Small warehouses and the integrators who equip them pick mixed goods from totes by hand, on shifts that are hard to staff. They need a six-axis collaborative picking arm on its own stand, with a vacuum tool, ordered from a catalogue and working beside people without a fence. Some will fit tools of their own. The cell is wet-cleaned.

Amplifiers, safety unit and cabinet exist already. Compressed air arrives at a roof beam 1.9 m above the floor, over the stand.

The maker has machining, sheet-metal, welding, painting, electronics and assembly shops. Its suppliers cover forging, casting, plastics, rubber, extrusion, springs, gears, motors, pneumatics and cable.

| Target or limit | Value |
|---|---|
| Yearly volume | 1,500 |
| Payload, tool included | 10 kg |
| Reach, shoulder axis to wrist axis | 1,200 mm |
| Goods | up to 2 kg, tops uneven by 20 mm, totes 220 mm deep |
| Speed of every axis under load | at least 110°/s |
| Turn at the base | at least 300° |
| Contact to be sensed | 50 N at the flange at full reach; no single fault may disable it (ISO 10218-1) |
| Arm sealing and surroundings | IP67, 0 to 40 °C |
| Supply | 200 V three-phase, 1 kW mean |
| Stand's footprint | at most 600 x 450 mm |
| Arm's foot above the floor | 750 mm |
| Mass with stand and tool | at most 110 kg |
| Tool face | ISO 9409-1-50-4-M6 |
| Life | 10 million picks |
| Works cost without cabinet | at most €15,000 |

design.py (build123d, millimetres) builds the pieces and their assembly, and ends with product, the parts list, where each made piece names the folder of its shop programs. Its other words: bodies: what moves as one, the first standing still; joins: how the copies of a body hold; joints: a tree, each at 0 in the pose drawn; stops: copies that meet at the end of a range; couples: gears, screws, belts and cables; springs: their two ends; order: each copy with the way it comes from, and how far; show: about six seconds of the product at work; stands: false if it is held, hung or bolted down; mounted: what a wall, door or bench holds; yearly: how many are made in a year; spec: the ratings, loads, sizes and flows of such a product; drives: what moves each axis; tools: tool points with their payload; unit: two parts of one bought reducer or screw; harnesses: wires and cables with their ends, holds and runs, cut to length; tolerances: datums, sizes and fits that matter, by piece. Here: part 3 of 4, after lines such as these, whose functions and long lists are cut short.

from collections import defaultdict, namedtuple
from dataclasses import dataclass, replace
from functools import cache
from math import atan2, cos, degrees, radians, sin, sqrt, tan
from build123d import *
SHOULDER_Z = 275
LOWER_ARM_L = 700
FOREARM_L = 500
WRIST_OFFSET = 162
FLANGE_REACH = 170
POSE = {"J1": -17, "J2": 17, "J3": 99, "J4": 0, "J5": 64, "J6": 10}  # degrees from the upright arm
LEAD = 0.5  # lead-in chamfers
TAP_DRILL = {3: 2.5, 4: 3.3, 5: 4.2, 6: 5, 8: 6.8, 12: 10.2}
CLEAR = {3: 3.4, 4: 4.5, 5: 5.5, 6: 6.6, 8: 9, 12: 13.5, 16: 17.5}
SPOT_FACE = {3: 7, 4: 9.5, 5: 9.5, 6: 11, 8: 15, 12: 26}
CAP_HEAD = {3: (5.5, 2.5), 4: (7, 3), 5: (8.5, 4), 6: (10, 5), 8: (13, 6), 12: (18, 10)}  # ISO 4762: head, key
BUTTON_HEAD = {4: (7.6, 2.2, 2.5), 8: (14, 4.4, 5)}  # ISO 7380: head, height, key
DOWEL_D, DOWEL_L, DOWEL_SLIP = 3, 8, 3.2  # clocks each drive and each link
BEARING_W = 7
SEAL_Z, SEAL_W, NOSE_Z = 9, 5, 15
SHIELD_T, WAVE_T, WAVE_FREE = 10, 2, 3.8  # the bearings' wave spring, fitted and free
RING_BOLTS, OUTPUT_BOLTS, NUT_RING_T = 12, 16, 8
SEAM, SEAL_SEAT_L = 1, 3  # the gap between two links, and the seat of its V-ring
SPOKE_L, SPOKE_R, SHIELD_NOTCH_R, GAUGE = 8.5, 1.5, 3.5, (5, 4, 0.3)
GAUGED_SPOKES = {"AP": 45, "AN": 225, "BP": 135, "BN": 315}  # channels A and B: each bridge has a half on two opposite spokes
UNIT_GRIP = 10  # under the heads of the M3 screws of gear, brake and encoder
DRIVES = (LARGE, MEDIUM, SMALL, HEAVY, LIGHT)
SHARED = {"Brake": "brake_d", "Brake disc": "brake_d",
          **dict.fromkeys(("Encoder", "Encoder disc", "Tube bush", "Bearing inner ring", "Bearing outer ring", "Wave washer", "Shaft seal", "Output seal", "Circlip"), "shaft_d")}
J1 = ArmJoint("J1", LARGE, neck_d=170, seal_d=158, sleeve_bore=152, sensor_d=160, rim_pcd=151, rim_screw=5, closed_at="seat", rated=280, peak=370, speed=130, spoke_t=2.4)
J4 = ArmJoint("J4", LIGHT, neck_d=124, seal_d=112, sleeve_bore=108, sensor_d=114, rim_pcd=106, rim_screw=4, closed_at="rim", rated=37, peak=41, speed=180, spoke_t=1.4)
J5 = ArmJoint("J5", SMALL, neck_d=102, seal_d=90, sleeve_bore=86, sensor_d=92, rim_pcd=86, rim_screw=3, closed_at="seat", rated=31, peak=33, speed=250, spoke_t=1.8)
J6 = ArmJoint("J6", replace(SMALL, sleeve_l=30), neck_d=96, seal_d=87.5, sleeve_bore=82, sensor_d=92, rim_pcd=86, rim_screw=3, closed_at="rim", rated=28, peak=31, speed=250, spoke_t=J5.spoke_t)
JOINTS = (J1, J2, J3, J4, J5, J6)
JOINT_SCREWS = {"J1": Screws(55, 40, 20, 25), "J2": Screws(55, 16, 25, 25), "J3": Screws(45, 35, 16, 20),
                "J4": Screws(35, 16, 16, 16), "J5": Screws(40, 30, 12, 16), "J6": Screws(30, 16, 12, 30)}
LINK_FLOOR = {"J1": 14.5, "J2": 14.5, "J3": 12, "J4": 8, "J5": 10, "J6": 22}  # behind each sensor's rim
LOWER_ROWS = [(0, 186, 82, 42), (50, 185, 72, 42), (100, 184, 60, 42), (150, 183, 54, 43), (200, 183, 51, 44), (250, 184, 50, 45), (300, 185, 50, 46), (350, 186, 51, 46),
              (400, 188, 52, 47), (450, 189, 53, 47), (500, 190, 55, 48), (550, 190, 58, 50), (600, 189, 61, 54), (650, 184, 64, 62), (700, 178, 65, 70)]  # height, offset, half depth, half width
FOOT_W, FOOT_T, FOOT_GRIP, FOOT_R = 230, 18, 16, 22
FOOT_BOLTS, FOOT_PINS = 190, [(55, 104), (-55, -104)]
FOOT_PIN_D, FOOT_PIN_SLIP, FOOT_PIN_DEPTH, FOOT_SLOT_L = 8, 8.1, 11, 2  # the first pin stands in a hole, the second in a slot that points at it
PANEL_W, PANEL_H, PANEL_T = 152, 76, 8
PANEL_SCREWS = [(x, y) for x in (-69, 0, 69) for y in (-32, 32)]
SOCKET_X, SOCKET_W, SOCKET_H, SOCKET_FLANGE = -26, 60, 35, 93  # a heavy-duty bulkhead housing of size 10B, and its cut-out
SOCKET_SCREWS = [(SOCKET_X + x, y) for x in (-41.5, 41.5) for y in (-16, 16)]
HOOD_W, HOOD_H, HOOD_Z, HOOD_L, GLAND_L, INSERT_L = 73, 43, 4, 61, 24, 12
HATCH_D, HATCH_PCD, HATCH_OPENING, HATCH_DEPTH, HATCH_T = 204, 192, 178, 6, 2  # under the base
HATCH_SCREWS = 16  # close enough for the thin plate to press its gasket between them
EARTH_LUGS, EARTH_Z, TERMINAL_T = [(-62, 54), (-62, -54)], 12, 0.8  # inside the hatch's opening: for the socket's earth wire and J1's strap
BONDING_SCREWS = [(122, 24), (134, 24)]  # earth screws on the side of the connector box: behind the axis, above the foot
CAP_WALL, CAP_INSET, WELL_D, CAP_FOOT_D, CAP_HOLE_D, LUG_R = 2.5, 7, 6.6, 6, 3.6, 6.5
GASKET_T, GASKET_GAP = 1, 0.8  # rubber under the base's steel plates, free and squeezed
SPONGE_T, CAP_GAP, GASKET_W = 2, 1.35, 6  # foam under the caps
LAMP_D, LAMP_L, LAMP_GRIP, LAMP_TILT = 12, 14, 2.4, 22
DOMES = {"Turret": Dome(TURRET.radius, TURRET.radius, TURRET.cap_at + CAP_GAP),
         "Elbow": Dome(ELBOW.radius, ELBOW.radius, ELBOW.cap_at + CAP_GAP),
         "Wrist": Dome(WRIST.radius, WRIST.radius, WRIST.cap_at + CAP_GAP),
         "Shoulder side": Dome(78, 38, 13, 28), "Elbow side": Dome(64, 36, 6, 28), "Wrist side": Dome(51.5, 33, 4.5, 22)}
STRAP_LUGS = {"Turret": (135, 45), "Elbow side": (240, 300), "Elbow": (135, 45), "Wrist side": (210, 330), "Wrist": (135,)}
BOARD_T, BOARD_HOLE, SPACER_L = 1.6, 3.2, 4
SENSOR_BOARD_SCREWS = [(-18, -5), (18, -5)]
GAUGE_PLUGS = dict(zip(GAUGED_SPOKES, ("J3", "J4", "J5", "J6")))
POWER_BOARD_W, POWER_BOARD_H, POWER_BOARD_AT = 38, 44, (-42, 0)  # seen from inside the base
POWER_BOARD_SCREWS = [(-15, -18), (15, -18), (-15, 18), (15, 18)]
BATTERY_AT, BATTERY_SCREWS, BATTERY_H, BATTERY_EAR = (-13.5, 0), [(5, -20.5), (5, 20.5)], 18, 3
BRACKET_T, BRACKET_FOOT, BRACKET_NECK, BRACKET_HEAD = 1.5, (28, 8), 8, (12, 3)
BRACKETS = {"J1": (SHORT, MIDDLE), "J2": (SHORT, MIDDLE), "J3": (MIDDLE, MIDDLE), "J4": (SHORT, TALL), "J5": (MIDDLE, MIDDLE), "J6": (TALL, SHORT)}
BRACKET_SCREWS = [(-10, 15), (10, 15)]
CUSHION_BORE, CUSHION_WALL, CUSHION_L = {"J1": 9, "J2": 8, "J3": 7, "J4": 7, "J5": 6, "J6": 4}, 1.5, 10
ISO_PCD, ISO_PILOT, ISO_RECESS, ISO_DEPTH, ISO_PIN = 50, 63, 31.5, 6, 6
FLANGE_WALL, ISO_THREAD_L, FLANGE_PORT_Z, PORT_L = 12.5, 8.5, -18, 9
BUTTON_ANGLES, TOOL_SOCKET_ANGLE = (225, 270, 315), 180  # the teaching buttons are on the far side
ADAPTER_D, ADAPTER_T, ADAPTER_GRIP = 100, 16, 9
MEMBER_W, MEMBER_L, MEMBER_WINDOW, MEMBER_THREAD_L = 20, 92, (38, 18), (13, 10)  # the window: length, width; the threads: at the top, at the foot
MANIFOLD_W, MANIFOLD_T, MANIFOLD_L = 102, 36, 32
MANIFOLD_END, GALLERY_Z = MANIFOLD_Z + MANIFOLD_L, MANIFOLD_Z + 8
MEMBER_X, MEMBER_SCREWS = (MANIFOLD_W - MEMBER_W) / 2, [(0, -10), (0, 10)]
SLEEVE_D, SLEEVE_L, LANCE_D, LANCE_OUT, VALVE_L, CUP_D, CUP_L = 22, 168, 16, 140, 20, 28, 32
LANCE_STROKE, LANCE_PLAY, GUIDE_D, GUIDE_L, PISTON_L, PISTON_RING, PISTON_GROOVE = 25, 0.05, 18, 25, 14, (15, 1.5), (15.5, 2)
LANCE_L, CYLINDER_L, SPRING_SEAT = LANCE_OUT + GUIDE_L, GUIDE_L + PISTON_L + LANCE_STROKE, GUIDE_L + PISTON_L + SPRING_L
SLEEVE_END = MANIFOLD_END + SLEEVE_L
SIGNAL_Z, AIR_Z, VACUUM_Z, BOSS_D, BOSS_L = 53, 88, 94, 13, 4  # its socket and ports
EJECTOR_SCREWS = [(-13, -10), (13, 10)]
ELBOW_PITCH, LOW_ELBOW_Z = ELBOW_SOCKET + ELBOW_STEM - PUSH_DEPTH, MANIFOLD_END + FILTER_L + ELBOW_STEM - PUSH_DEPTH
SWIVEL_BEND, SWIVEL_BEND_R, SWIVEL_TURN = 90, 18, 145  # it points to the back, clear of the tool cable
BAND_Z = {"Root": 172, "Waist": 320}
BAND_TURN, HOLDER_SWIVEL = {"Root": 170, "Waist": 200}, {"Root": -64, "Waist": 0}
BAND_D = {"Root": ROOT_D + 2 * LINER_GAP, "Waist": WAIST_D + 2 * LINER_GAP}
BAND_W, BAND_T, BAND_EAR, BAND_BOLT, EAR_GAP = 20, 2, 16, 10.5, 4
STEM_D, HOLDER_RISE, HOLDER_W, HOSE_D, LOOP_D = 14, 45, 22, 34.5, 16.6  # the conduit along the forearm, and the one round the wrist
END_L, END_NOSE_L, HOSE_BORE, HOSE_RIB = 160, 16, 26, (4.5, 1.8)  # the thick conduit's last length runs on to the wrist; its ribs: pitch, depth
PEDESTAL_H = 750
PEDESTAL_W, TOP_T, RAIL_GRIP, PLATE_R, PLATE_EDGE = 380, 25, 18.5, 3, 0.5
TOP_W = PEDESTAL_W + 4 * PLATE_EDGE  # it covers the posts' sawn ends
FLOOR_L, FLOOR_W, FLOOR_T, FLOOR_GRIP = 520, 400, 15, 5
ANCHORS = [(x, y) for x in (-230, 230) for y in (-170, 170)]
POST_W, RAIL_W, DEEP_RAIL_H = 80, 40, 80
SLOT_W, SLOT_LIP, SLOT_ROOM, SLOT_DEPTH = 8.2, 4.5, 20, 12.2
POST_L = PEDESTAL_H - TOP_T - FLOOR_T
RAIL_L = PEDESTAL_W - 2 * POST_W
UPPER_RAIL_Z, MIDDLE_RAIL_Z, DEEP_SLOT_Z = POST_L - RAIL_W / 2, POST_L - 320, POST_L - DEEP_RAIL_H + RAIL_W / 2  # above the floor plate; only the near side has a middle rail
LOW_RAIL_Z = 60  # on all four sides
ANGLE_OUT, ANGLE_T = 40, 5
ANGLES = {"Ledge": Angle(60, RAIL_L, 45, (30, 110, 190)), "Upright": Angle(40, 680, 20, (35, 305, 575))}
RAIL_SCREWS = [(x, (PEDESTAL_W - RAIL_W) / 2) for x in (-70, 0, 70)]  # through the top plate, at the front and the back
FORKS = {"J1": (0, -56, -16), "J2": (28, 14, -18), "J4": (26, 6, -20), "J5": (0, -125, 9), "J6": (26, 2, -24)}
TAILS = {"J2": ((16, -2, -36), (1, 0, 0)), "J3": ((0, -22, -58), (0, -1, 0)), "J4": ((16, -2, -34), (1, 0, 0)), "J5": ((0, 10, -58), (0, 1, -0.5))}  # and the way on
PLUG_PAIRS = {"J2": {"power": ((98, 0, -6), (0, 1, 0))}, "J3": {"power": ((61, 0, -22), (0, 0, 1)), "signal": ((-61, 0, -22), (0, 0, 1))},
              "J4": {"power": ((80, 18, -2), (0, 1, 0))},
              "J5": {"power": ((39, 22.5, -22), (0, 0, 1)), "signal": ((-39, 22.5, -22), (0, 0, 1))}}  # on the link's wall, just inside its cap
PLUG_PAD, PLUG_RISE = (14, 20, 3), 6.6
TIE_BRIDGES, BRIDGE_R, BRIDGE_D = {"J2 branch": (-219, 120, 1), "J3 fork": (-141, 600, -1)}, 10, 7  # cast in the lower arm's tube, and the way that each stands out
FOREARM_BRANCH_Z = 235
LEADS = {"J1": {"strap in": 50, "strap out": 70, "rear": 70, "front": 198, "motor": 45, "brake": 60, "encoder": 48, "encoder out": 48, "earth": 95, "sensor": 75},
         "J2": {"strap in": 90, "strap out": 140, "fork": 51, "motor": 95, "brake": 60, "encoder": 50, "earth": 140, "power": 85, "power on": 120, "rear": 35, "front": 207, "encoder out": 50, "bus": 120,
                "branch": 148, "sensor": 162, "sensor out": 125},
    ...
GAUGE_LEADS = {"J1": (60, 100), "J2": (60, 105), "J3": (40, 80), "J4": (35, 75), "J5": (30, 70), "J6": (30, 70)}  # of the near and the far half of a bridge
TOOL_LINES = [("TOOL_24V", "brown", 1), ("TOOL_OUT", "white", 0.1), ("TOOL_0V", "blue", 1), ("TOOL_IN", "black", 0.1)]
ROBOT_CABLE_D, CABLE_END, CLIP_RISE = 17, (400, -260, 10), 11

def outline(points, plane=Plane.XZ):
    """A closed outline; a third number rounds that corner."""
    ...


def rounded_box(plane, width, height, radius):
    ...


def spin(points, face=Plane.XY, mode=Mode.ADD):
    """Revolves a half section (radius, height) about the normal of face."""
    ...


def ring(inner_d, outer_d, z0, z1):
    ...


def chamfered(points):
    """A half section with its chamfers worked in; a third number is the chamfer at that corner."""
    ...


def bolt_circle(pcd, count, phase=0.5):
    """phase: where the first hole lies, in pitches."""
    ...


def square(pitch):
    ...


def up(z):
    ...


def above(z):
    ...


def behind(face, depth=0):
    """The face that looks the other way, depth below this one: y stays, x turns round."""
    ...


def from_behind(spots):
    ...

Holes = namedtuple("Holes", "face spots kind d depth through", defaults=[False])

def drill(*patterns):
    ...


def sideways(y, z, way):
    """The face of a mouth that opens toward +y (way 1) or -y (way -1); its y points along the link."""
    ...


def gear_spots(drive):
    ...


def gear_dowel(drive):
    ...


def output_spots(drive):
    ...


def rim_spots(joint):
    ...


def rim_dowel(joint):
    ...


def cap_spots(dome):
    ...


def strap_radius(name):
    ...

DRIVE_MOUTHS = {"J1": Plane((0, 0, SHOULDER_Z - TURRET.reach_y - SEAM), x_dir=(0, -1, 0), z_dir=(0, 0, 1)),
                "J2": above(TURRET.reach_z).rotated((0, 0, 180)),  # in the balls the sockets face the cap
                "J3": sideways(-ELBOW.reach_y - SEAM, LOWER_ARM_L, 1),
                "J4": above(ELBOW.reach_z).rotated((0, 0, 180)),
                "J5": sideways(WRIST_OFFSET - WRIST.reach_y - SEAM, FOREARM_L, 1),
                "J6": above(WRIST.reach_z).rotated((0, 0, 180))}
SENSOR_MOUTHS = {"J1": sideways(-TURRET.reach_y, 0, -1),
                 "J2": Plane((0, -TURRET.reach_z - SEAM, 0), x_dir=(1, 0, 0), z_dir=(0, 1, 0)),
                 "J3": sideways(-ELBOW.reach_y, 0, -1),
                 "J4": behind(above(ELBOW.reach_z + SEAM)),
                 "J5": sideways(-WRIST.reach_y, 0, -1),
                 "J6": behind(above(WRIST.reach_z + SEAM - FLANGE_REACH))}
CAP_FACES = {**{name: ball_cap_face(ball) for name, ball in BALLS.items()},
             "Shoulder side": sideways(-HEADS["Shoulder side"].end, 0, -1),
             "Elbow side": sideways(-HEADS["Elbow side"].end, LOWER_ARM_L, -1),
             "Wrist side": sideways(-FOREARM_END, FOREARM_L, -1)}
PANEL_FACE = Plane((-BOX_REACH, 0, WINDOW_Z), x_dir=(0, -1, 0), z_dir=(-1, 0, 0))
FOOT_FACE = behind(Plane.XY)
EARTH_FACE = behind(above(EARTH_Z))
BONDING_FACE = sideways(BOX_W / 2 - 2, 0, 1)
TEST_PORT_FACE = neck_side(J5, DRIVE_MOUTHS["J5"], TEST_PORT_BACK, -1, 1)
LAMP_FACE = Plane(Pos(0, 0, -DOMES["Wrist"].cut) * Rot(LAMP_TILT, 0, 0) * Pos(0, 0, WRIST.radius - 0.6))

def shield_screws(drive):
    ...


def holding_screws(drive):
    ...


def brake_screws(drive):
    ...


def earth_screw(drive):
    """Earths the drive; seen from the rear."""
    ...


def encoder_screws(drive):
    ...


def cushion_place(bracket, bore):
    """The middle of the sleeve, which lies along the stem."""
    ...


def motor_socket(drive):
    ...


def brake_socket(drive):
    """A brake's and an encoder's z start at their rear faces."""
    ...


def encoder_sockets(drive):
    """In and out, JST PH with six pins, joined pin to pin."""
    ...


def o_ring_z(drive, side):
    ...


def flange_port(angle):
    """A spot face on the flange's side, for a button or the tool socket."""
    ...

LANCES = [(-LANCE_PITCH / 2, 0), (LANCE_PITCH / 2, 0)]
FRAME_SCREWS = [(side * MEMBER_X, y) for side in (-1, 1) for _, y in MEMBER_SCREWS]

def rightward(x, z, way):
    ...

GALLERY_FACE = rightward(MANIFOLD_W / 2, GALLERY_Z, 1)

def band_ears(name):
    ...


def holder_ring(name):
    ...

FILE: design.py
def make_conduit_end():
    """It sits in the front half of the waist's holder; its nose grips the thin conduit."""
    (pitch, depth), r, start, nose = HOSE_RIB, HOSE_D / 2, HOLDER_W / 2 + 1, END_L - END_NOSE_L
    ribs = [(r - sunk, start + (k + along) * pitch) for k in range(int((nose - start) / pitch)) for sunk, along in ((0, 0), (depth, 0.15), (depth, 0.45), (0, 0.6))]
    with BuildPart() as end:
        spin(chamfered([(HOSE_BORE / 2, 1), (r + 0.1, 1, LEAD), (r + 0.1, start - 1), *ribs, (r, nose + 4), (LOOP_D / 2 + 3, END_L), (LOOP_D / 2, END_L, 1), (LOOP_D / 2, nose), (HOSE_BORE / 2, nose - 8)]))
    return end.part


# ================================================================ pedestal
POSTS = square(PEDESTAL_W - POST_W)
POST_SCREWS = [(x + u, y + v) for x, y in POSTS for u, v in square(RAIL_W)]
SLOT_NUT_THREAD = Holes(Plane.XY, [(0, 0)], "tap", 6, 7, True)


def quarter_turns(points, count):
    c, s = ((1, 0), (0, 1), (-1, 0), (0, -1))[count]
    return [(x * c - y * s, x * s + y * c) for x, y in points]


def slots_along(length):
    return (0,) if length == RAIL_W else (-RAIL_W / 2, RAIL_W / 2)


def profile_section(width, height):
    """Outline, hollow chambers and core bores of a slotted profile."""
    flank = [(0, SLOT_W / 2), (SLOT_LIP, SLOT_W / 2), (SLOT_LIP, SLOT_ROOM / 2), (7, SLOT_ROOM / 2), (SLOT_DEPTH, 4.8)]
    edge, chambers, middle = [], [], []
    for turn, (across, along) in enumerate([(width, height), (height, width)] * 2):
        h, e = across / 2, along / 2
        slots = [(h - depth, y + way * half) for y in slots_along(along) for way, run in ((-1, flank), (1, flank[::-1])) for depth, half in run]
        edge += quarter_turns([(h, 1.5 - e), *slots, (h, e - 1.5)], turn)
        chambers.append(quarter_turns([(h - 5 + x, e - 5 + y) for x, y in square(5)], turn))
        if along > RAIL_W:  # the middle chamber reaches out between two slots
            middle += quarter_turns([(12.5, -12.5)] * (across > RAIL_W) + [(h - 14, -12.5), (h - 8.5, -7), (h - 3, -7), (h - 3, 7), (h - 8.5, 7), (h - 14, 12.5)], turn)
    return edge, chambers + [middle] * bool(middle), [(x, y) for x in slots_along(width) for y in slots_along(height)]


def extrude_profile(width, height, length):
    edge, chambers, cores = profile_section(width, height)
    with BuildSketch(mode=Mode.PRIVATE) as section:
        Polygon(*edge, align=None)
        for chamber in chambers:
            Polygon(*chamber, align=None, mode=Mode.SUBTRACT)
        with Locations(*cores):
            Circle(TAP_DRILL[8] / 2, mode=Mode.SUBTRACT)
    extrude(section.sketch, length)


def end_threads(width, height, length):
    return [Holes(face, profile_section(width, height)[2], "tap", 8, 28) for face in (above(length), behind(Plane.XY))]


def post_key_holes():
    """The key reaches each rail's screw through the post."""
    return [Holes(face, [(way * RAIL_W / 2, z) for z in (LOW_RAIL_Z, MIDDLE_RAIL_Z, DEEP_SLOT_Z, UPPER_RAIL_Z)], "drill", 8, POST_W, True)
            for face, way in ((Plane.YZ.offset(POST_W / 2), 1), (sideways(POST_W / 2, 0, 1), -1))]


def make_post():
    with BuildPart() as post:
        extrude_profile(POST_W, POST_W, POST_L)
        drill(*end_threads(POST_W, POST_W, POST_L), *post_key_holes())
    return post.part


def make_rail(height):
    """Its x stands upright."""
    with BuildPart() as rail:
        extrude_profile(height, RAIL_W, RAIL_L)
        drill(*end_threads(height, RAIL_W, RAIL_L))
    return rail.part


def angle_holes(name):
    return Holes(sideways(ANGLE_T, 0, 1), [(-ANGLES[name].gauge, z) for z in ANGLES[name].screws], "drill", CLEAR[6], ANGLE_T, True)


def make_angle(name):
    """The leg along x is screwed to the pedestal."""
    leg, t = ANGLES[name].leg, ANGLE_T
    with BuildPart() as angle:
        extrude(outline([(0, 0), (leg, 0), (leg, t), (t, t), (t, ANGLE_OUT), (0, ANGLE_OUT)], Plane.XY), ANGLES[name].length)
        drill(angle_holes(name))
    return angle.part


def make_slot_nut():
    with BuildPart() as nut:
        Box(22, 13.5, SLOT_NUT_THREAD.depth, align=(Align.CENTER, Align.CENTER, Align.MAX))
        chamfer(nut.edges().filter_by(Axis.X).group_by(Axis.Z)[0], 2.5)
        drill(SLOT_NUT_THREAD)
    return nut.part


def make_cable_clip():
    with BuildPart() as clip:
        Box(14, 2, 28, align=(Align.CENTER, Align.MAX, Align.CENTER))
        spin(ring(ROBOT_CABLE_D - 0.2, ROBOT_CABLE_D + 3, -5, 5), Plane((0, -CLIP_RISE, 0), z_dir=(1, 0, 0)))  # it springs open
    return clip.part


def top_plate_holes():
    top, rails = above(TOP_T), RAIL_SCREWS + [(x, -y) for x, y in RAIL_SCREWS]
    return [Holes(top, POST_SCREWS, "drill", CLEAR[8], TOP_T, True), Holes(top, rails, "drill", CLEAR[6], TOP_T, True), Holes(top, rails, "spot", SPOT_FACE[6], TOP_T - RAIL_GRIP),
            Holes(top, square(FOOT_BOLTS), "tap", 12, TOP_T, True), Holes(top, FOOT_PINS, "ream", FOOT_PIN_D, FOOT_PIN_DEPTH), Holes(top, rails, "sink", SPOT_FACE[6], PLATE_EDGE)]


def make_top_plate():
    with BuildPart() as plate:
        extrude(rounded_box(Plane.XY, TOP_W, TOP_W, PLATE_R), TOP_T)
        chamfer(plate.faces().filter_by(Axis.Z).edges(), PLATE_EDGE)
        drill(*top_plate_holes())
    return plate.part


def floor_plate_holes():
    return [Holes(FOOT_FACE, POST_SCREWS, "drill", CLEAR[8], FLOOR_T, True), Holes(FOOT_FACE, POST_SCREWS, "spot", SPOT_FACE[8], FLOOR_T - FLOOR_GRIP),
            Holes(FOOT_FACE, ANCHORS, "drill", CLEAR[16], FLOOR_T, True), Holes(FOOT_FACE, POST_SCREWS, "sink", SPOT_FACE[8], PLATE_EDGE),
            *(Holes(face, ANCHORS, "sink", CLEAR[16], PLATE_EDGE) for face in (FOOT_FACE, above(FLOOR_T)))]


def make_floor_plate():
    with BuildPart() as plate:
        extrude(rounded_box(Plane.XY, FLOOR_L, FLOOR_W, PLATE_R), FLOOR_T)
        chamfer(plate.faces().filter_by(Axis.Z).edges(), PLATE_EDGE)
        drill(*floor_plate_holes())
    return plate.part


# ================================================================ standard parts
def make_ring(inner_d, outer_d, z0, z1, edge=0):
    section = ring(inner_d, outer_d, z0, z1)
    with BuildPart() as part:
        spin(chamfered([(r, z, edge) if edge and r else (r, z) for r, z in section]))
    return part.part


def key_socket(z, key, depth):
    with BuildSketch(above(z), mode=Mode.PRIVATE) as hexagon:
        RegularPolygon(key / 2, 6, major_radius=False)
    extrude(hexagon.sketch, -depth, mode=Mode.SUBTRACT)


def make_cap_screw(d, length):
    head, key = CAP_HEAD[d]
    with BuildPart() as screw:
        spin(chamfered([(0, -length), (d / 2, -length, min(0.12 * d, 0.6)), (d / 2, 0), (head / 2, 0), (head / 2, d, 0.1 * d), (0, d)]))
        key_socket(d, key, 0.55 * d)
    return screw.part


def make_button_screw(d, length):
    head, height, key = BUTTON_HEAD[d]
    with BuildPart() as screw:
        spin(chamfered([(0, -length), (d / 2, -length, 0.5), (d / 2, 0), (head / 2, 0), (head / 2, 0.15 * height), (0.36 * head, 0.65 * height), (0.22 * head, height), (0, height)]))
        key_socket(height, key, 0.6 * height)
    return screw.part


def make_nut(d, across, height):
    with BuildPart() as nut:
        with BuildSketch():
            RegularPolygon(across / 2, 6, major_radius=False)
            Circle(d / 2, mode=Mode.SUBTRACT)
        extrude(amount=height)
    return nut.part


def make_bearing_ring(drive, inner):
    sizes = (drive.shaft_d, drive.shaft_d + 3.8) if inner else (drive.shaft_d + 4, drive.bearing_d)
    return make_ring(*sizes, 0, BEARING_W, 0.3)


def make_o_ring(bore, cord):
    with BuildPart() as seal:
        Torus((bore + cord) / 2, cord / 2)
    return seal.part


# ================================================================ the links in their pose
BASE_AT = Pos(0, 0, PEDESTAL_H) * Rot(0, 0, 180)
SHOULDER_AT = BASE_AT * Pos(0, 0, SHOULDER_Z) * Rot(0, 0, POSE["J1"])
LOWER_ARM_AT = SHOULDER_AT * Rot(0, POSE["J2"], 0)
ELBOW_AT = LOWER_ARM_AT * Pos(0, 0, LOWER_ARM_L) * Rot(0, POSE["J3"], 0)
FOREARM_AT = ELBOW_AT * Rot(0, 0, POSE["J4"])
WRIST_AT = FOREARM_AT * Pos(0, WRIST_OFFSET, FOREARM_L) * Rot(0, POSE["J5"], 0)
FLANGE_AT = WRIST_AT * Pos(0, 0, FLANGE_REACH) * Rot(0, 0, POSE["J6"])
LINKS = {"base": BASE_AT, "turret": SHOULDER_AT * Rot(90, 0, 0), "lower arm": LOWER_ARM_AT, "elbow": ELBOW_AT, "forearm": FOREARM_AT, "wrist": WRIST_AT, "flange": FLANGE_AT}
LINK_PIECES = dict(zip(LINKS, ("Base", "Turret housing", "Lower arm", "Elbow housing", "Forearm", "Wrist housing", "Tool flange")))
BEFORE, AFTER = dict(zip(JOINTS, LINKS)), dict(zip(JOINTS, list(LINKS)[1:]))

CAP_LINKS = dict(zip(DOMES, ("turret", "elbow", "wrist", "lower arm", "lower arm", "forearm")))
DRIVE_AT = {j: LINKS[BEFORE[j]] * DRIVE_MOUTHS[j.name].offset(-j.drive.sleeve_l).location for j in JOINTS}
OUTPUT_AT = {j: LINKS[AFTER[j]] * behind(SENSOR_MOUTHS[j.name], -j.drive.sleeve_l - SEAM).location for j in JOINTS}
PANEL_AT = BASE_AT * PANEL_FACE.offset(GASKET_GAP).location
EARTH_AT = {**{CAP_LINKS[name]: [LINKS[CAP_LINKS[name]] * CAP_FACES[name].location * Rot(0, 0, angle - 90) * Pos(0, strap_radius(name)) for angle in angles] for name, angles in STRAP_LUGS.items()},
            "base": [BASE_AT * EARTH_FACE.location * Pos(x, y) * Rot(0, 0, 180 * (y < 0)) for x, y in from_behind(EARTH_LUGS)]}  # each wire leaves toward -y
CABLE_CLIP_AT = Pos(0, -PEDESTAL_W / 2, FLOOR_T + UPPER_RAIL_Z)
ANGLE_AT = {"Ledge": Plane((-PEDESTAL_W / 2, RAIL_L / 2, FLOOR_T + DEEP_SLOT_Z - ANGLES["Ledge"].gauge), x_dir=(0, 0, 1), z_dir=(0, -1, 0)).location,
            "Upright": Plane((-PEDESTAL_W / 2, -RAIL_L / 2, FLOOR_T + ANGLES["Upright"].length + 5), x_dir=(0, -1, 0), z_dir=(0, 0, -1)).location}
TURN_OVER = Rot(0, 180, 0)
LANCE_AT = {k: FLANGE_AT * Pos(*spot, SLEEVE_END) for k, spot in enumerate(LANCES, 1)}
SWIVEL_AT = FLANGE_AT * rightward(-MANIFOLD_W / 2, AIR_Z, -1).location * Rot(0, 0, SWIVEL_TURN)
LAMP_AT = WRIST_AT * CAP_FACES["Wrist"].offset(CAP_GAP).location * LAMP_FACE.location
BAND_AT = {name: FOREARM_AT * Pos(0, 0, z) * Rot(0, 0, BAND_TURN[name]) for name, z in BAND_Z.items()}
HOLDER_AT = {name: at * Pos(BAND_D[name] / 2, 0, 0) * holder_ring(name) for name, at in BAND_AT.items()}


def point(frame, *at):
    return [round(v, 3) for v in (frame * Pos(*at or (0, 0, 0))).position]


def heading(frame, *way):
    return [round(v, 6) for v in (frame * Pos(*way or (0, 0, 1))).position - frame.position]


# ================================================================ every copy, in the order of assembly
PLACES, BODIES, JOINS, ORDER, SCREWS = defaultdict(list), {link: [] for link in LINKS}, [], [], {}


def put(steps, name, body, frame, spots=((0, 0),), way=(0, 0, 1), travel=60, from_outside=False):
    """One step of assembly: a copy of a piece at each spot of frame; from_outside brings each in from the side first. Gives the copies' names."""
    names = []
    for spot in spots:
        PLACES[name].append(frame * Pos(*spot))
        names.append(f"{name}-{len(PLACES[name])}")
    BODIES.setdefault(body, []).extend(names)
    if from_outside:
        steps += [{"put": [copy], "path": [heading(frame, 0, 0, travel), heading(frame, *spot, 0)]} for copy, spot in zip(names, spots)]
    else:
        steps.append({"put": list(names), "from": heading(frame, *way), "travel": travel})
    return names


def together(steps, count):
    """The last steps are the parts of one bought unit."""
    steps[-count:] = [{**steps[-count], "put": [name for step in steps[-count:] for name in step["put"]]}]


def put_group(steps, name, group, frame, travel):
    steps += [{"group": name, "steps": group}, {"put": ["@" + name], "from": heading(frame), "travel": travel}]


def screw_down(steps, d, length, body, frame, spots=((0, 0),), kind="Screw", **how):
    name = f"{kind} M{d}x{length}" + {"Cover screw": ", nylon patch", "Earth screw": ""}.get(kind, ", thread lock")  # a toothed ring terminal locks each earth screw
    SCREWS[name] = f"{'ISO7380' if kind == 'Button screw' else 'ISO4762'} M{d}x{length}"
    return put(steps, name, body, frame, spots, travel=length + 2, **how)


def join(how, copies, other):
    JOINS.extend([copy, other, how] for copy in copies)


def put_angle_nuts(steps, name, way, travel):
    """They slide along their slot to their places, the furthest first."""
    holes = angle_holes(name)
    for spot in holes.spots[::way]:
        put(steps, "Slot nut", "base", ANGLE_AT[name] * holes.face.offset(-ANGLE_T - SLOT_LIP).location * Pos(*spot) * Rot(0, 0, 90), way=(way, 0, 0), travel=travel)


def build_rail(side, z, height=RAIL_W):
    """Each rail slides down the posts' slots on the heads of its screws."""
    steps, rail = [], side * Pos(-RAIL_L / 2, (PEDESTAL_W - RAIL_W) / 2, FLOOR_T + z) * Rot(0, 90, 0)
    [name] = put(steps, "Rail" if height == RAIL_W else "Deep rail", "base", rail)
    if z == UPPER_RAIL_Z:
        put(steps, "Slot nut", "base", side * up(FLOOR_T + POST_L - SLOT_LIP), RAIL_SCREWS, (1, 0, 0), RAIL_L)
    if name == "Deep rail-1":
        put_angle_nuts(steps, "Ledge", -1, RAIL_L)
    for end in (up(RAIL_L + SLOT_LIP), up(-SLOT_LIP) * TURN_OVER):
        screw_down(steps, 8, 20, "base", rail * end, [(x, 0) for x in slots_along(height)], "Button screw")
    put_group(ORDER, name + " with screws", steps, Location(), POST_L - z + height)


def build_pedestal():
    put(ORDER, "Floor plate", "base", Location())
    sides = far, left, near, right = [Rot(0, 0, angle) for angle in range(0, 360, 90)]
    for side in sides:
        put(ORDER, "Post", "base", side * Pos(*POSTS[0], FLOOR_T))
    screw_down(ORDER, 8, 20, "base", up(FLOOR_T - FLOOR_GRIP) * TURN_OVER, POST_SCREWS, "Button screw")
    for side, z in (*((side, LOW_RAIL_Z) for side in sides), (near, MIDDLE_RAIL_Z), (far, UPPER_RAIL_Z), (near, UPPER_RAIL_Z)):
        build_rail(side, z)
    for side in (left, right):
        build_rail(side, POST_L - DEEP_RAIL_H / 2, DEEP_RAIL_H)
    put_angle_nuts(ORDER, "Upright", -1, POST_L)
    for name, at in ANGLE_AT.items():
        put(ORDER, name, "base", at, way=(0, 1, 0))
        screw_down(ORDER, 6, 16, "base", at * angle_holes(name).face.location, angle_holes(name).spots)
    [plate] = put(ORDER, "Top plate", "base", up(PEDESTAL_H - TOP_T))
    screw_down(ORDER, 8, 40, "base", up(PEDESTAL_H), POST_SCREWS, "Button screw")
    for side in sides[::2]:
        screw_down(ORDER, 6, 30, "base", side * up(PEDESTAL_H - TOP_T + RAIL_GRIP), RAIL_SCREWS)
    join("glue", put(ORDER, "Cable clip", "base", CABLE_CLIP_AT, way=(0, -1, 0)), "Rail-7")
    join("press", put(ORDER, "Foot dowel", "base", up(PEDESTAL_H - 10), FOOT_PINS), plate)


def sized(name, drive):
    """The name of a cartridge's piece; a shared piece bears the size of the first cartridge that has it."""
    key = SHARED.get(name, "size")
    return f"{name} {next(other.size for other in DRIVES if getattr(other, key) == getattr(drive, key))}"


def mount_bracket(steps, bracket, bore, body, frame):
    """The tie is drawn tight once the wires are threaded through the sleeve. Gives the harness's hold."""
    [stem], at = put(steps, bracket.name, body, frame), frame * cushion_place(bracket, bore)
    screw_down(steps, 3, 6, body, frame * up(BRACKET_T), BRACKET_SCREWS)
    [sleeve], [band] = put(steps, f"Wire sleeve {bore}", body, at, travel=20), put(steps, f"Cable tie {bore}", body, at)
    steps[-1] = {"put": [band], "in_place": "tied"}
    join("tie", [stem, sleeve], band)
    return {"by": sleeve, "at": point(at), "along": heading(at)}


def build_cartridge(joint, steps):
    """Motor, gear, brake and encoder of one joint. Gives the copies that drives and wiring refer to."""
    drive, at, link, rotor, parts = joint.drive, DRIVE_AT[joint], BEFORE[joint], joint.name + " rotor", {}

    def fit(name, body, z=0, way=-1, into=steps):
        [parts[name]] = put(into, sized(name, drive), body, at * up(z), way=(0, 0, way), travel=120)
        return parts[name]

    housing, armature, outer_rings = fit("Motor housing", link), [], []
    join("press", put(steps, "Dowel", link, at * up(-DOWEL_L / 2), gear_dowel(drive), (0, 0, -1)), housing)
    join("glue", [fit("Motor stator", link)], housing)
    shaft = fit("Rotor shaft", rotor, into=armature)
    join("glue", [fit("Motor rotor", rotor, into=armature)], shaft)
    for z, way in ((0, 1), (drive.rear_bearing_z, -1)):
        outer_rings.append(fit("Bearing outer ring", link, z, way, armature))
        join("press", [fit("Bearing inner ring", rotor, z, way, armature)], shaft)
        together(armature, 2)
    put_group(steps, joint.name + " armature", armature, at * TURN_OVER, 120)
    fit("Wave washer", link, drive.rear_bearing_z - WAVE_T)
    for outer_ring, seat in zip(outer_rings, (housing, fit("End shield", link))):
        join("glue", [outer_ring], seat)  # retaining compound, which sets under the washer's preload
    screw_down(steps, 3, 16, link, at * up(drive.shield_z) * TURN_OVER, shield_screws(drive))
    join("press", [fit("Shaft seal", link, SEAL_Z, 1)], housing)
    fit("Housing O-ring", link, o_ring_z(drive, "Housing"), 1)
    fit("Gear ring", link, way=1)
    join("press", [fit("Wave generator", rotor)], shaft)  # the shaft's bare rear end stands on the press table
    [parts["Gear output"]] = put(steps, sized("Gear output", drive), AFTER[joint], OUTPUT_AT[joint])
    together(steps, 3)
    grip = drive.ring_l + NUT_RING_T if joint.from_rear else UNIT_GRIP
    if joint.from_rear:
        fit("Nut ring", link, drive.flange_t + drive.ring_l, 1)
    screw_down(steps, 3, JOINT_SCREWS[joint.name].holding, link, at * up(drive.flange_t + grip), holding_screws(drive))
    fit("Circlip", rotor, drive.clip_z, 1)
    fit("Brake", link, drive.brake_z)
    fit("Brake disc", rotor, drive.brake_z)
    together(steps, 2)
    screw_down(steps, 3, 16, link, at * up(drive.shield_z - UNIT_GRIP) * TURN_OVER, brake_screws(drive))
    fit("Encoder", link, drive.rear_z)
    join("glue", [fit("Encoder disc", rotor, drive.rear_z)], shaft)  # a set screw in its hub holds it on the flat
    together(steps, 2)
    screw_down(steps, 3, 16, link, at * up(drive.brake_z - UNIT_GRIP) * TURN_OVER, encoder_screws(drive))
    join("press", [fit("Tube bush", link, drive.rear_z)], parts["Encoder"])
    parts["rear hold"] = mount_bracket(steps, BRACKETS[joint.name][0], CUSHION_BORE[joint.name], link, at * up(drive.rear_z) * TURN_OVER)
    return parts


def sensor_name(joint):
    return "Torque sensor " + " ".join(j.name for j in JOINTS if j.sensor_d == joint.sensor_d)


def gauge_place(joint, gauge):
    """On the flank of a spoke at half its height, where a tilting moment strains nothing; its y points to the gear."""
    flank = Pos(joint.hub_r + SPOKE_L / 2, joint.spoke_t / 2, (joint.spoke_z + joint.drive.hub_z) / 2)
    return OUTPUT_AT[joint] * Rot(0, 0, GAUGED_SPOKES[gauge]) * flank * Rot(-90, 0, 0)


def bolt_link(joint, steps, way):
    """The next link and its torque sensor, which is screwed to it from the gear's side."""
    link = AFTER[joint]
    put(steps, LINK_PIECES[link], link, LINKS[link], way=way)
    screw_down(steps, joint.rim_screw, JOINT_SCREWS[joint.name].rim, link, OUTPUT_AT[joint] * up(joint.spoke_z) * TURN_OVER, rim_spots(joint))


def build_sensor(joint, order, along):
    """The sensor is gauged, cured, coated and calibrated with its board on the bench, before it meets the gear's grease."""
    drive, at, link, steps, parts = joint.drive, OUTPUT_AT[joint], AFTER[joint], [], {}
    hub = at * up(drive.hub_z)
    [sensor] = put(steps, sensor_name(joint), link, at)
    join("press", put(steps, "Dowel", link, at * up(drive.link_z - DOWEL_L / 2), rim_dowel(joint)), sensor)
    for gauge in GAUGED_SPOKES:
        [parts[gauge]] = put(steps, "Strain gauge", link, gauge_place(joint, gauge), way=(0, -1, 0), travel=20)
    join("glue", parts.values(), sensor)
    join("press", put(steps, sized("Output seal", drive), link, at * up(drive.output_seal_z) * TURN_OVER), sensor)
    join("glue", put(steps, sized("Cable tube", drive), link, at, way=(0, 0, -1)), sensor)
    parts["front hold"] = mount_bracket(steps, BRACKETS[joint.name][1], CUSHION_BORE[joint.name], link, hub)
    if joint.closed_at == "hub":
        bolt_link(joint, steps, along)
    put(order, sized("Hub O-ring", drive), link, at * up(o_ring_z(drive, "Hub")))
    put_group(order, joint.name + " sensor", steps, at, 170)
    screw_down(order, drive.screw, JOINT_SCREWS[joint.name].hub, link, hub, output_spots(drive))
    return {**parts, "board": mount_board(order, "Sensor board", link, hub, SENSOR_BOARD_SCREWS)}


def mount_board(steps, name, body, frame, spots):
    put(steps, "Board spacer", body, frame, spots)
    [board] = put(steps, name, body, frame * up(SPACER_L))
    screw_down(steps, 3, 10, body, frame * up(SPACER_L + BOARD_T), spots)
    return board


def build_flange(order):
    steps = []
    put(steps, "Tool flange", "flange", FLANGE_AT)
    for angle in BUTTON_ANGLES:
        put(steps, "Teach button", "flange", FLANGE_AT * flange_port(angle).location)
    put(steps, "Tool socket", "flange", FLANGE_AT * flange_port(TOOL_SOCKET_ANGLE).location)
    put_group(order, "flange", steps, FLANGE_AT, 60)


def earth_place(joint):
    return DRIVE_AT[joint] * up(joint.drive.shield_z) * TURN_OVER * Pos(*earth_screw(joint.drive)[0])


def plug_pad(joint, kind):
    """On the link's wall; its y points to the harness that arrives."""
    at, toward = map(Vector, PLUG_PAIRS[joint.name][kind])
    inward = Vector(-at.X, -at.Y, 0)
    return DRIVE_AT[joint] * up(joint.drive.rear_z) * Plane(at, x_dir=toward.cross(inward), z_dir=inward).location


def build_joint(joint, order):
    """Adds a joint's cartridge and the link that it moves."""
    drive, at, out, before, after, steps = joint.drive, DRIVE_AT[joint], OUTPUT_AT[joint], BEFORE[joint], AFTER[joint], []
    seat_screw, *_, rim_screw = JOINT_SCREWS[joint.name]
    along = tuple(Plane(LINKS[after].inverse() * out).z_dir)
    join("glue", put(order, f"V-ring {joint.name}", before, at * up(drive.sleeve_l)), LINK_PIECES[before] + "-1")
    parts = {kind: put(order, "Plug pad", before, plug_pad(joint, kind), travel=10)[0] for kind in PLUG_PAIRS.get(joint.name, ())}
    join("glue", parts.values(), LINK_PIECES[before] + "-1")
    parts |= build_cartridge(joint, steps)
    if joint.from_rear:
        parts |= build_sensor(joint, steps, along)
        bolt_link(joint, steps, along)
        put_group(order, joint.name + " drive", steps, at, 180)
        screw_down(order, drive.screw, seat_screw, before, at * up(-drive.seat_t) * TURN_OVER, gear_spots(drive))
    else:
        put_group(order, joint.name + " drive", steps, at, 180)
        screw_down(order, drive.screw, seat_screw, before, at * up(drive.flange_t + drive.ring_l), gear_spots(drive))
        parts |= build_sensor(joint, order, along)
    if joint.closed_at == "rim":
        if joint is J6:
            build_flange(order)
        else:
            put(order, LINK_PIECES[after], after, LINKS[after], way=along)
        # At J4 and J6 these screws lie outside the V-ring: their heads and the sensor's rim are bedded in flange sealant
        screw_down(order, joint.rim_screw, rim_screw, after, out * up(drive.link_z + LINK_FLOOR[joint.name]), rim_spots(joint), from_outside=joint is J4)
    screw_down(order, 3, 6, before, earth_place(joint) * up(TERMINAL_T), kind="Earth screw")
    for lug in EARTH_AT[before]:
        screw_down(order, 4, 8, before, lug * up(TERMINAL_T), kind="Earth screw")
    return parts


def build_base():
    steps, hatch = [], BASE_AT * FOOT_FACE.offset(-HATCH_DEPTH).location
    put(steps, "Base", "base", BASE_AT)
    parts = build_joint(J1, steps)
    put(steps, "Hatch gasket", "base", hatch)
    put(steps, "Base hatch", "base", hatch * up(GASKET_GAP))
    screw_down(steps, 4, 10, "base", hatch * up(GASKET_GAP + HATCH_T), bolt_circle(HATCH_PCD, HATCH_SCREWS), "Button screw")
    screw_down(steps, 4, 6, "base", BASE_AT * BONDING_FACE.location, BONDING_SCREWS, "Earth screw")
    put_group(ORDER, "base unit", steps, BASE_AT, 60)
    seat = BASE_AT * up(FOOT_GRIP)
    put(ORDER, "Foot washer", "base", seat, square(FOOT_BOLTS), from_outside=True)
    screw_down(ORDER, 12, 40, "base", seat * up(2.5), square(FOOT_BOLTS), from_outside=True)
    return parts


def build_connector_plate():
    steps, inside, socket = [], PANEL_AT * TURN_OVER, PANEL_AT * Pos(SOCKET_X, 0, PANEL_T)
    put(ORDER, "Connector gasket", "base", PANEL_AT * up(-GASKET_GAP))
    put(steps, "Connector plate", "base", PANEL_AT)
    mount_board(steps, "Power board", "base", inside * Pos(*POWER_BOARD_AT), POWER_BOARD_SCREWS)
    put(steps, "Backup battery", "base", inside * Pos(*BATTERY_AT))
    screw_down(steps, 3, 6, "base", inside * Pos(*BATTERY_AT, BATTERY_EAR), BATTERY_SCREWS)
    put(steps, "Base socket", "base", socket)
    put(steps, "Cable hood", "base", socket)  # it is latched on at the site, with its cable
    together(steps, 2)
    screw_down(steps, 4, 8, "base", PANEL_AT * up(PANEL_T + HOOD_Z), SOCKET_SCREWS)
    put_group(ORDER, "connector plate", steps, PANEL_AT, 60)
    screw_down(ORDER, 4, 16, "base", PANEL_AT * up(PANEL_T), PANEL_SCREWS, "Button screw")


def build_cap(name):
    link, steps = CAP_LINKS[name], []
    face = LINKS[link] * CAP_FACES[name].location
    put(ORDER, name + " gasket", link, face)
    put(steps if name == "Wrist" else ORDER, name + " cap", link, face * up(CAP_GAP), travel=90)
    if name == "Wrist":
        put(steps, "Mode lamp", link, LAMP_AT)
        put(steps, "Lamp nut", link, LAMP_AT * up(-LAMP_GRIP) * TURN_OVER, travel=20)
        put_group(ORDER, "wrist cap", steps, face, 90)
    screw_down(ORDER, 3, 10, link, face * up(CAP_GAP + CAP_WALL), cap_spots(DOMES[name]), "Cover screw")


def build_tool():
    frame, body, at, bottom = [], [], FLANGE_AT, FLANGE_AT * up(MANIFOLD_END)
    [adapter] = put(frame, "Tool adapter", "flange", at)
    join("press", put(frame, "Tool dowel", "flange", at * Pos(ISO_PCD / 2, 0, -ISO_DEPTH), way=(0, 0, -1)), adapter)
    put(frame, "Side member", "flange", at, [(-MEMBER_X, 0), (MEMBER_X, 0)])
    screw_down(frame, 5, 20, "flange", at * up(ADAPTER_T - ADAPTER_GRIP) * TURN_OVER, FRAME_SCREWS)
    put(frame, "Conduit gland", "flange", SWIVEL_AT)
    put_group(ORDER, "tool frame", frame, at, 30)
    screw_down(ORDER, 6, 16, "flange", at * up(ADAPTER_GRIP), bolt_circle(ISO_PCD, 4))
    put(body, "Manifold", "flange", at)
    put(body, "Gallery plug", "flange", at * GALLERY_FACE.location)
    put(body, "Vacuum ejector", "flange", at, way=(0, 0, -1))
    screw_down(body, 4, 40, "flange", bottom, EJECTOR_SCREWS)
    put_group(ORDER, "manifold with ejector", body, at, MEMBER_L)
    screw_down(ORDER, 5, 40, "flange", bottom, FRAME_SCREWS)
    build_suction_line(bottom)
    join("glue", put(ORDER, "Lance sleeve", "flange", bottom, LANCES), "Manifold-1")  # anaerobic sealant in the threads
    for k, mouth in LANCE_AT.items():
        build_lance(k, mouth)


def build_suction_line(bottom):
    def elbow(steps, y, z, stem, socket):
        return put(steps, "Push-in elbow", "flange", FLANGE_AT * Plane((0, y, z), x_dir=socket, z_dir=stem).location, way=(0, 0, -1), travel=20)[0]

    steps, upward, backward = [], (0, 0, -1), (0, -1, 0)
    [strainer] = put(ORDER, "Vacuum filter", "flange", bottom)
    join("glue", [strainer], "Manifold-1")  # anaerobic sealant in the thread
    top = elbow(ORDER, ELBOW_PITCH, VACUUM_Z, backward, (0, 0, 1))
    rear, front = elbow(steps, 0, LOW_ELBOW_Z, upward, (0, 1, 0)), elbow(steps, ELBOW_PITCH, LOW_ELBOW_Z, backward, upward)
    [tube] = put(steps, "Suction tube", "flange", FLANGE_AT * Pos(0, ELBOW_PITCH), way=upward, travel=20)
    put_group(ORDER, "suction line", steps, FLANGE_AT, 20)
    line = [strainer, rear, front, tube, top, "Vacuum ejector-1"]
    for one, other in zip(line, line[1:]):
        join("press", [one], other)


def build_lance(k, mouth):
    steps, body, piston = [], f"lance {k}", mouth * up(-GUIDE_L - PISTON_L)
    put(ORDER, "Lance spring", "flange", mouth * up(-SPRING_SEAT), travel=SPRING_SEAT + 5)
    [lance] = put(steps, "Lance", body, mouth * up(-GUIDE_L))
    join("press", put(steps, "Lance bush", "flange", mouth * up(-GUIDE_L), way=(0, 0, -1)), f"Lance sleeve-{k}")
    join("glue", put(steps, "Lance piston", body, piston, way=(0, 0, -1)), lance)
    put(steps, "Piston O-ring", body, piston * up(PISTON_L / 2), way=(0, 0, -1))
    put_group(ORDER, body + " with piston", steps, mouth, 60)
    [valve] = put(ORDER, "Flow valve", body, mouth * up(LANCE_OUT))
    join("glue", [lance, *put(ORDER, "Suction cup", body, mouth * up(LANCE_OUT + VALVE_L))], valve)


def build_band(name):
    upper, lower = (BAND_AT[name] * Rot(0, 0, turn) for turn in (-90, 90))
    r, ears = BAND_D[name] / 2, band_ears(name)
    for half in (lower, upper):
        steps = []
        [band] = put(steps, name + " band", "forearm", half)
        for turn in (0, 90):
            join("glue", put(steps, name + " liner", "forearm", half * Rot(0, 0, turn), way=(-1, -1, 0), travel=20), band)
        if half is upper:
            put(steps, name + " holder", "forearm", BAND_AT[name] * Pos(r, 0, 0), way=(1, 0, 0))
            screw_down(steps, 4, 10, "forearm", half * sideways(sqrt(r ** 2 - (BUTTON_HEAD[4][0] / 2) ** 2), 0, -1).location, kind="Button screw")
        put_group(ORDER, band + " lined", steps, half * Rot(-90, 0, 0), 50)
    put(ORDER, "Band spacer", "forearm", upper * sideways(-EAR_GAP / 2, 0, 1).location, ears, way=(0, 1, 0), travel=20)
    screw_down(ORDER, 4, 12, "forearm", upper * sideways(EAR_GAP / 2 + BAND_T, 0, 1).location, ears)
    put(ORDER, "Band nut", "forearm", upper * sideways(-EAR_GAP / 2 - BAND_T, 0, -1).location, ears, travel=15)


build_pedestal()
PARTS = {J1: build_base(), **{joint: build_joint(joint, ORDER) for joint in JOINTS[1:]}}
build_connector_plate()
for cap_name in DOMES:
    build_cap(cap_name)
put(ORDER, "Test plug", "forearm", FOREARM_AT * TEST_PORT_FACE.location)
build_tool()
for band_name in BAND_Z:
    build_band(band_name)
join("press", put(ORDER, "Conduit end", "forearm", HOLDER_AT["Waist"], travel=20), "Waist holder-1")


# ================================================================ wiring
# The servo amplifiers and the two-channel stop circuit, which cuts them and drops the brakes, are in the cabinet.
# All that follows comes in through the heavy-duty socket on the base:
#   200 V three-phase, one amplifier an axis    U, V, W and earth to each motor: 4.4 A on J1, 5.8 on J2, 2.5 on J3, 1.5 on J4, 1.2 on J5 and J6
#   protective earth                            to the base, and by an AWG16 strap through each of J1 to J5 from casting to casting, beside the motors' own earth wires
#   24 V, one output an axis                    a pair to each brake, 0.4 A
#   24 V, 0.2 A                                 to the power board, which makes 5 V, 0.7 A, and adds the 3.6 V backup battery; its return is the serial lines' 0 V
#   5 V and three screened RS-485 lines         one looped through the six encoders, and one for each channel through the six sensor boards
#   24 V, 1 A and two signal lines              through all sensor boards to the M8 socket on the flange, for the ejector's valve and vacuum switch
# The cabinet's safety unit compares the two channels, and earths the screens. J5's board drives the lamp, and J6's reads the teaching buttons.
POWER_WIRE = {40: "AWG18", 32: "AWG20", 25: "AWG22", 20: "AWG24", 17: "AWG24"}
EARTH_WIRE, FLEX = "AWG16", "flex PTFE 600 V"
ENCODER_WIRE = "AWG24"  # the one pair that feeds all six encoders in turn
DATA_PAIR = {"kind": "2x0.05 screened twisted pair robot cable", "d": 1.8}  # miniature torsion cable: two cores of 0.6, a served screen, an FEP jacket of 0.2
SOCKET_PAIR = {"kind": "2x0.14 screened twisted pair robot cable", "d": 2.1}  # the same with cores of 0.75, for the crimps of the base's socket
BUSES = {"sensor": [("SAFE_A", 3, 41), ("SAFE_B", 6, 47)], "encoder": [("ENC", 4, 39)]}  # first pin at the unit and in the base's socket
SCREENS, TOOL_PIN = {"sensor": ("SCREEN", 49), "encoder": ("PE", 50)}, 9


def plug(copy, frame, by, **more):
    return {"on": copy, "by": by, "at": point(frame), "out": heading(frame), "row": heading(frame, 1, 0, 0), **more}


def tie(copy, frame, **more):
    return {"tie": copy, "at": point(frame), "along": heading(frame), **more}


def lead(frame, *spots):
    return [point(frame, *spot) for spot in spots]


def covered(cover, *via):
    return {"via": list(via), "cover": cover}


def run(start, end, length=None):
    """length: its name among the joint's free lengths, if that is not the end's own."""
    joint, name = (length or end).split(" ", 1)
    return [start, LEADS[joint][name], end]


def power_wires(joint, start, end):
    """Six wires for a joint's motor and brake. start, end: a plug and the first joint that it serves; without an end they go to the joint itself."""
    n, k, size = joint.name, JOINTS.index(joint), POWER_WIRE[joint.drive.size]

    def pins(name, first):
        numbers = [*range(4 * k + 1, 4 * k + 5), 25 + 2 * k, 26 + 2 * k] if name == "socket" else [6 * (k - JOINTS.index(first)) + pin for pin in range(1, 7)]
        return [f"{name}.{pin}" for pin in numbers]

    kinds = [*((f"{n}_{net}", f"{size} {colour}", joint.drive.amps) for net, colour in zip("UVW", ("red", "white", "black"))), ("PE", f"{size} green-yellow", 0),
             (f"{n}_BRAKE_P", "AWG26 orange", 0.4), (f"{n}_BRAKE_N", "AWG26 brown", 0.4)]
    own = [*(f"{n} motor.{pin}" for pin in (1, 2, 3)), f"{n} earth.1", f"{n} brake.1", f"{n} brake.2"]
    wires = [[net, a, b, f"{kind} {FLEX}", amps] for (net, kind, amps), a, b in zip(kinds, pins(*start), pins(*end) if end else own)]
    return wires + [["PE", f"{n} earth.1", f"{n} motor.4", f"{size} green-yellow {FLEX}"]] * (not end)


def bus_line(harness, unit, start, end):
    """Supply and data of the encoders or the sensor boards, pin to pin; without a start they come from the base's socket and power board."""
    singles = {"encoder": [("+5V", 1, "power.3", f"{ENCODER_WIRE} red", 0.42), ("GND", 2, "power.4", f"{ENCODER_WIRE} blue", 0.42), ("BACKUP", 3, "power.5", "AWG26 violet", 0.01)],
               "sensor": [("+5V", 1, "power.6", "AWG26 red", 0.27), ("GND", 2, "power.7", "AWG26 blue", 0.27),
                          *((net, TOOL_PIN + k, f"socket.{43 + k}", f"AWG26 {colour}", amps) for k, (net, colour, amps) in enumerate(TOOL_LINES))]}[unit]
    harness["wires"] += [[net, f"{start}.{pin}" if start else source, f"{end}.{pin}", f"{kind} {FLEX}", amps] for net, pin, source, kind, amps in singles]
    for net, pin, source in BUSES[unit]:
        firsts = range(pin, pin + 3) if start else (source, source + 1, SCREENS[unit][1])
        cores = zip((net + "_P", net + "_N", SCREENS[unit][0]), firsts, range(pin, pin + 3), ("white", "green", "grey"))
        harness["cables"].append({**(DATA_PAIR if start else SOCKET_PAIR), "from": start or "socket", "to": end, "cores": [[name, str(a), str(b), colour, 0.03] for name, a, b, colour in cores]})


def behind_drive(joint):
    return DRIVE_AT[joint] * up(joint.drive.rear_z)


def encoder_plug(joint, which):
    return plug(PARTS[joint]["Encoder"], behind_drive(joint) * encoder_sockets(joint.drive)[which].location, "JST PH 6", fitted_in_place=True, keyed="either socket serves")


def sensor_plug(joint, ref):
    return {"board": PARTS[joint]["board"], "ref": ref, "fitted_in_place": True, "keyed": "either socket serves"}


def earth_ring(link, which):
    lug = EARTH_AT[link][which]
    return {"on": LINK_PIECES[link] + "-1", "by": "ring M4", "at": point(lug), "out": heading(lug, 0, -1, 0), "row": heading(lug), "fitted_in_place": True}


def earth_strap(harness, joint, tail, fork):
    """Bridges the joint's greased bearing from casting to casting, with no plug between."""
    start, end = f"{joint.name} strap in", f"{joint.name} strap out"
    harness["ends"] |= {start: earth_ring(BEFORE[joint], 1), end: earth_ring(AFTER[joint], 0)}
    harness["runs"] += [run(tail, start), run(fork, end)]
    harness["wires"].append(["PE", f"{start}.1", f"{end}.1", f"{EARTH_WIRE} green-yellow {FLEX}"])


def plug_pairs(harness, joint, fork, arriving):
    """One half of each plug pair behind a joint's drive."""
    for kind in PLUG_PAIRS.get(joint.name, ()):
        name, columns = f"{joint.name} {kind}", 6 if kind == "signal" else 3 * (len(JOINTS) - 1 - JOINTS.index(joint))
        frame, mate = plug_pad(joint, kind) * up(PLUG_RISE) * Rot(-90 if arriving else 90, 0, 0), {"mates": f"Joint {joint.name}.{name} on"} if arriving else {}
        end = name if arriving else name + " on"
        harness["ends"][end] = plug(PARTS[joint][kind], frame, f"Micro-Fit 2x{columns}", fitted_in_place=True, **mate)
        harness["runs"].append(run(fork, end))


def drive_branches(harness, joint):
    """From the fork to a joint's motor, brake, encoder and earth screw."""
    n, drive, at, parts = joint.name, joint.drive, DRIVE_AT[joint], PARTS[joint]
    ends = {f"{n} motor": plug(parts["Motor stator"], at * motor_socket(drive).location, "JST VH 4" if drive.amps > 3 else "JST XH 4", fitted_in_place=True),
            f"{n} brake": plug(parts["Brake"], at * up(drive.brake_z) * brake_socket(drive).location, "JST PH 2", fitted_in_place=True),
            f"{n} encoder": encoder_plug(joint, 0),
            f"{n} earth": {"on": parts["End shield"], "by": "ring M3", "at": point(earth_place(joint)), "out": heading(at, 0, -1, 0), "row": heading(earth_place(joint))}}
    harness["ends"] |= ends
    if n in FORKS:
        harness["holds"][f"{n} fork"] = {"at": point(behind_drive(joint), *FORKS[n]), "along": heading(at, 0, 1, 0)}
    harness["runs"] += [run(f"{n} fork", end) for end in ends]


def base_side(harness):
    inside = PANEL_AT * TURN_OVER
    harness["ends"] |= {"socket": plug("Connector plate-1", inside * Pos(-SOCKET_X, 0, INSERT_L - PANEL_T), "heavy-duty 50", drawn="Base socket-1", amps=10),
                        "power": {"board": "Power board-1", "ref": "J1"},
                        "earth": earth_ring("base", 0)}
    harness["runs"] += [covered("braid", "socket", 150, "J1 fork"), covered("braid", "J1 fork", 150, "power"), ["J1 fork", 50, "earth"]]  # long enough to lay the plate down and change the battery
    harness["wires"] += [["PE", "socket.50", "earth.1", f"{EARTH_WIRE} green-yellow {FLEX}"], *power_wires(J1, ("socket", J1), None),
                         ["+24V", "socket.37", "power.1", "AWG24 red PTFE 600 V", 0.2], ["GND", "socket.38", "power.2", "AWG24 blue PTFE 600 V", 0.2]]
    drive_branches(harness, J1)
    bus_line(harness, "encoder", None, "J1 encoder")

def joint_harness(last, joint, following):
    """Each cartridge keeps its own harness, with plugs on both sides. It is tied in a sleeve on the axis behind and before the drive; between the two its wires lie loose, and only twist."""
    n, parts, rear = joint.name, PARTS[joint], behind_drive(joint)
    ends, holds = {f"{n} sensor": sensor_plug(joint, "J1")}, {f"{n} rear": parts["rear hold"], f"{n} front": parts["front hold"]}
    runs = [run(f"{n} rear", f"{n} front")]
    harness = {"name": f"Joint {n}", "after": parts["board"], "ends": ends, "holds": holds, "runs": runs, "wires": [], "cables": []}
    tail, signals = {J1: "J1 fork", J6: "J6 rear"}.get(joint, f"{n} tail"), None
    if n in TAILS:
        holds[tail] = {"at": point(rear, *TAILS[n][0]), "along": heading(rear, *TAILS[n][1])}
        plug_pairs(harness, joint, tail, arriving=False)
    if not last:
        base_side(harness)
    elif f"{n} signal on" in ends:
        signals = f"{n} signal on"
    else:
        signals = f"{last.name} sensor out"
        ends[signals] = sensor_plug(last, "J2")
        runs.append(run(tail, signals, f"{n} bus"))
    bus_line(harness, "sensor", signals, f"{n} sensor")
    if not following:
        runs.append(run(f"{n} front", f"{n} sensor"))
        return harness
    m = following.name
    branch = f"{m} fork" if joint.from_rear else f"{n} branch"
    ends[f"{n} encoder out"] = encoder_plug(joint, 1)
    runs += [run(tail, f"{n} rear"), run(tail, f"{n} encoder out"), run(f"{n} front", branch), run(branch, f"{n} sensor")]
    drive_branches(harness, following)
    earth_strap(harness, joint, tail, f"{m} fork")
    plug_pairs(harness, following, f"{m} fork", arriving=True)
    bus_line(harness, "encoder", f"{n} encoder out", f"{m} encoder")
    served = JOINTS[JOINTS.index(following):]
    for other in served:
        harness["wires"] += power_wires(other, (f"{n} power on" if last else "socket", following), None if other is following else (f"{m} power", served[1]))
    if not joint.from_rear:  # along the lower arm or the forearm
        ends[f"{n} sensor out"] = sensor_plug(joint, "J2")
        holds |= LINK_HOLDS[n]
        runs += [run(branch, f"{n} sensor out"), covered("braid", branch, LEADS[m]["fork"], *LINK_WAYS.get(n, ()), f"{m} fork")]
        bus_line(harness, "sensor", f"{n} sensor out", f"{m} signal")
    return harness


LINK_HOLDS = {"J2": {name: tie("Lower arm-1", LOWER_ARM_AT * Pos(0, y + way * (BRIDGE_R + BRIDGE_D + 1), z)) for name, (y, z, way) in TIE_BRIDGES.items()},
              "J4": {"J4 branch": {"at": point(FOREARM_AT * up(FOREARM_BRANCH_Z)), "along": heading(FOREARM_AT)}}}
LINK_WAYS = {"J2": lead(LOWER_ARM_AT, (0, -LOWER_ROWS[len(LOWER_ROWS) // 2][1], LOWER_ARM_L / 2))}  # the slack lies in the middle of the tube


def gauge_leads(joint, gauge):
    """The second half of a bridge is fed the other way round."""
    parts, name, (channel, half) = PARTS[joint], f"{joint.name} gauge {gauge}", gauge
    nets = [f"+3V3_{channel}", "S" + gauge, "GND"][::1 if half == "P" else -1]
    return {"name": name, "after": parts["board"], "runs": [["board", GAUGE_LEADS[joint.name]["PN".index(half)], name]],
            "ends": {"board": {"board": parts["board"], "ref": GAUGE_PLUGS[gauge], "keyed": "by length"}, name: plug(parts[gauge], gauge_place(joint, gauge) * Pos(0, -1.5, GAUGE[2]), "lead", pitch=0.9)},
            "wires": [[net, f"board.{pin}", f"{name}.{pin}", f"AWG32 {colour} PTFE", 0.002] for pin, (net, colour) in enumerate(zip(nets, ("red", "white", "black")), 1)]}


def pair(net, start, end, first_pin, size, back="GND"):
    return [[net, f"{start}.{first_pin}", f"{end}.1", f"{size} red PTFE", 0.02], [back, f"{start}.{first_pin + 1}", f"{end}.2", f"{size} black PTFE", 0.02]]


def small_harnesses():
    keys = {f"key {k}": plug(f"Teach button-{k}", FLANGE_AT * behind(flange_port(angle), PORT_L).location, "solder", pitch=2.5) for k, angle in enumerate(BUTTON_ANGLES, 1)}
    cell = PANEL_AT * TURN_OVER * Pos(*BATTERY_AT, BATTERY_H)
    socket = plug("Tool socket-1", FLANGE_AT * behind(flange_port(TOOL_SOCKET_ANGLE), PORT_L).location, "solder", pitch=1.5)
    return [{"name": "Tool lines", "after": PARTS[J6]["board"], "ends": {"board": sensor_plug(J6, "J2"), "tool": socket}, "runs": [["board", 70, "tool"]],
             "wires": [[net, f"board.{TOOL_PIN + k}", f"tool.{k + 1}", f"AWG26 {colour} PTFE", amps] for k, (net, colour, amps) in enumerate(TOOL_LINES)]},
            {"name": "Buttons", "after": PARTS[J6]["board"], "ends": {"board": {"board": PARTS[J6]["board"], "ref": "J7"}, **keys}, "runs": [["board", length, key] for key, length in zip(keys, (65, 72, 86))],
             "wires": [wire for k, key in enumerate(keys, 1) for wire in pair(f"KEY{k}", "board", key, 2 * k - 1, "AWG30")]},
            {"name": "Lamp", "after": PARTS[J6]["board"], "runs": [["board", 170, "lamp"]], "wires": pair("+5V", "board", "lamp", 7, "AWG28", back="LAMP"),
             "ends": {"board": {"board": PARTS[J5]["board"], "ref": "J7"}, "lamp": plug("Mode lamp-1", LAMP_AT * up(-LAMP_L) * TURN_OVER, "lead", pitch=2.5)}},
            {"name": "Battery", "after": "Backup battery-1", "runs": [["board", 35, "cell"]], "wires": pair("CELL", "board", "cell", 1, "AWG26"),
             "ends": {"board": {"board": "Power board-1", "ref": "J2"}, "cell": plug("Backup battery-1", cell, "lead", pitch=2)}}]
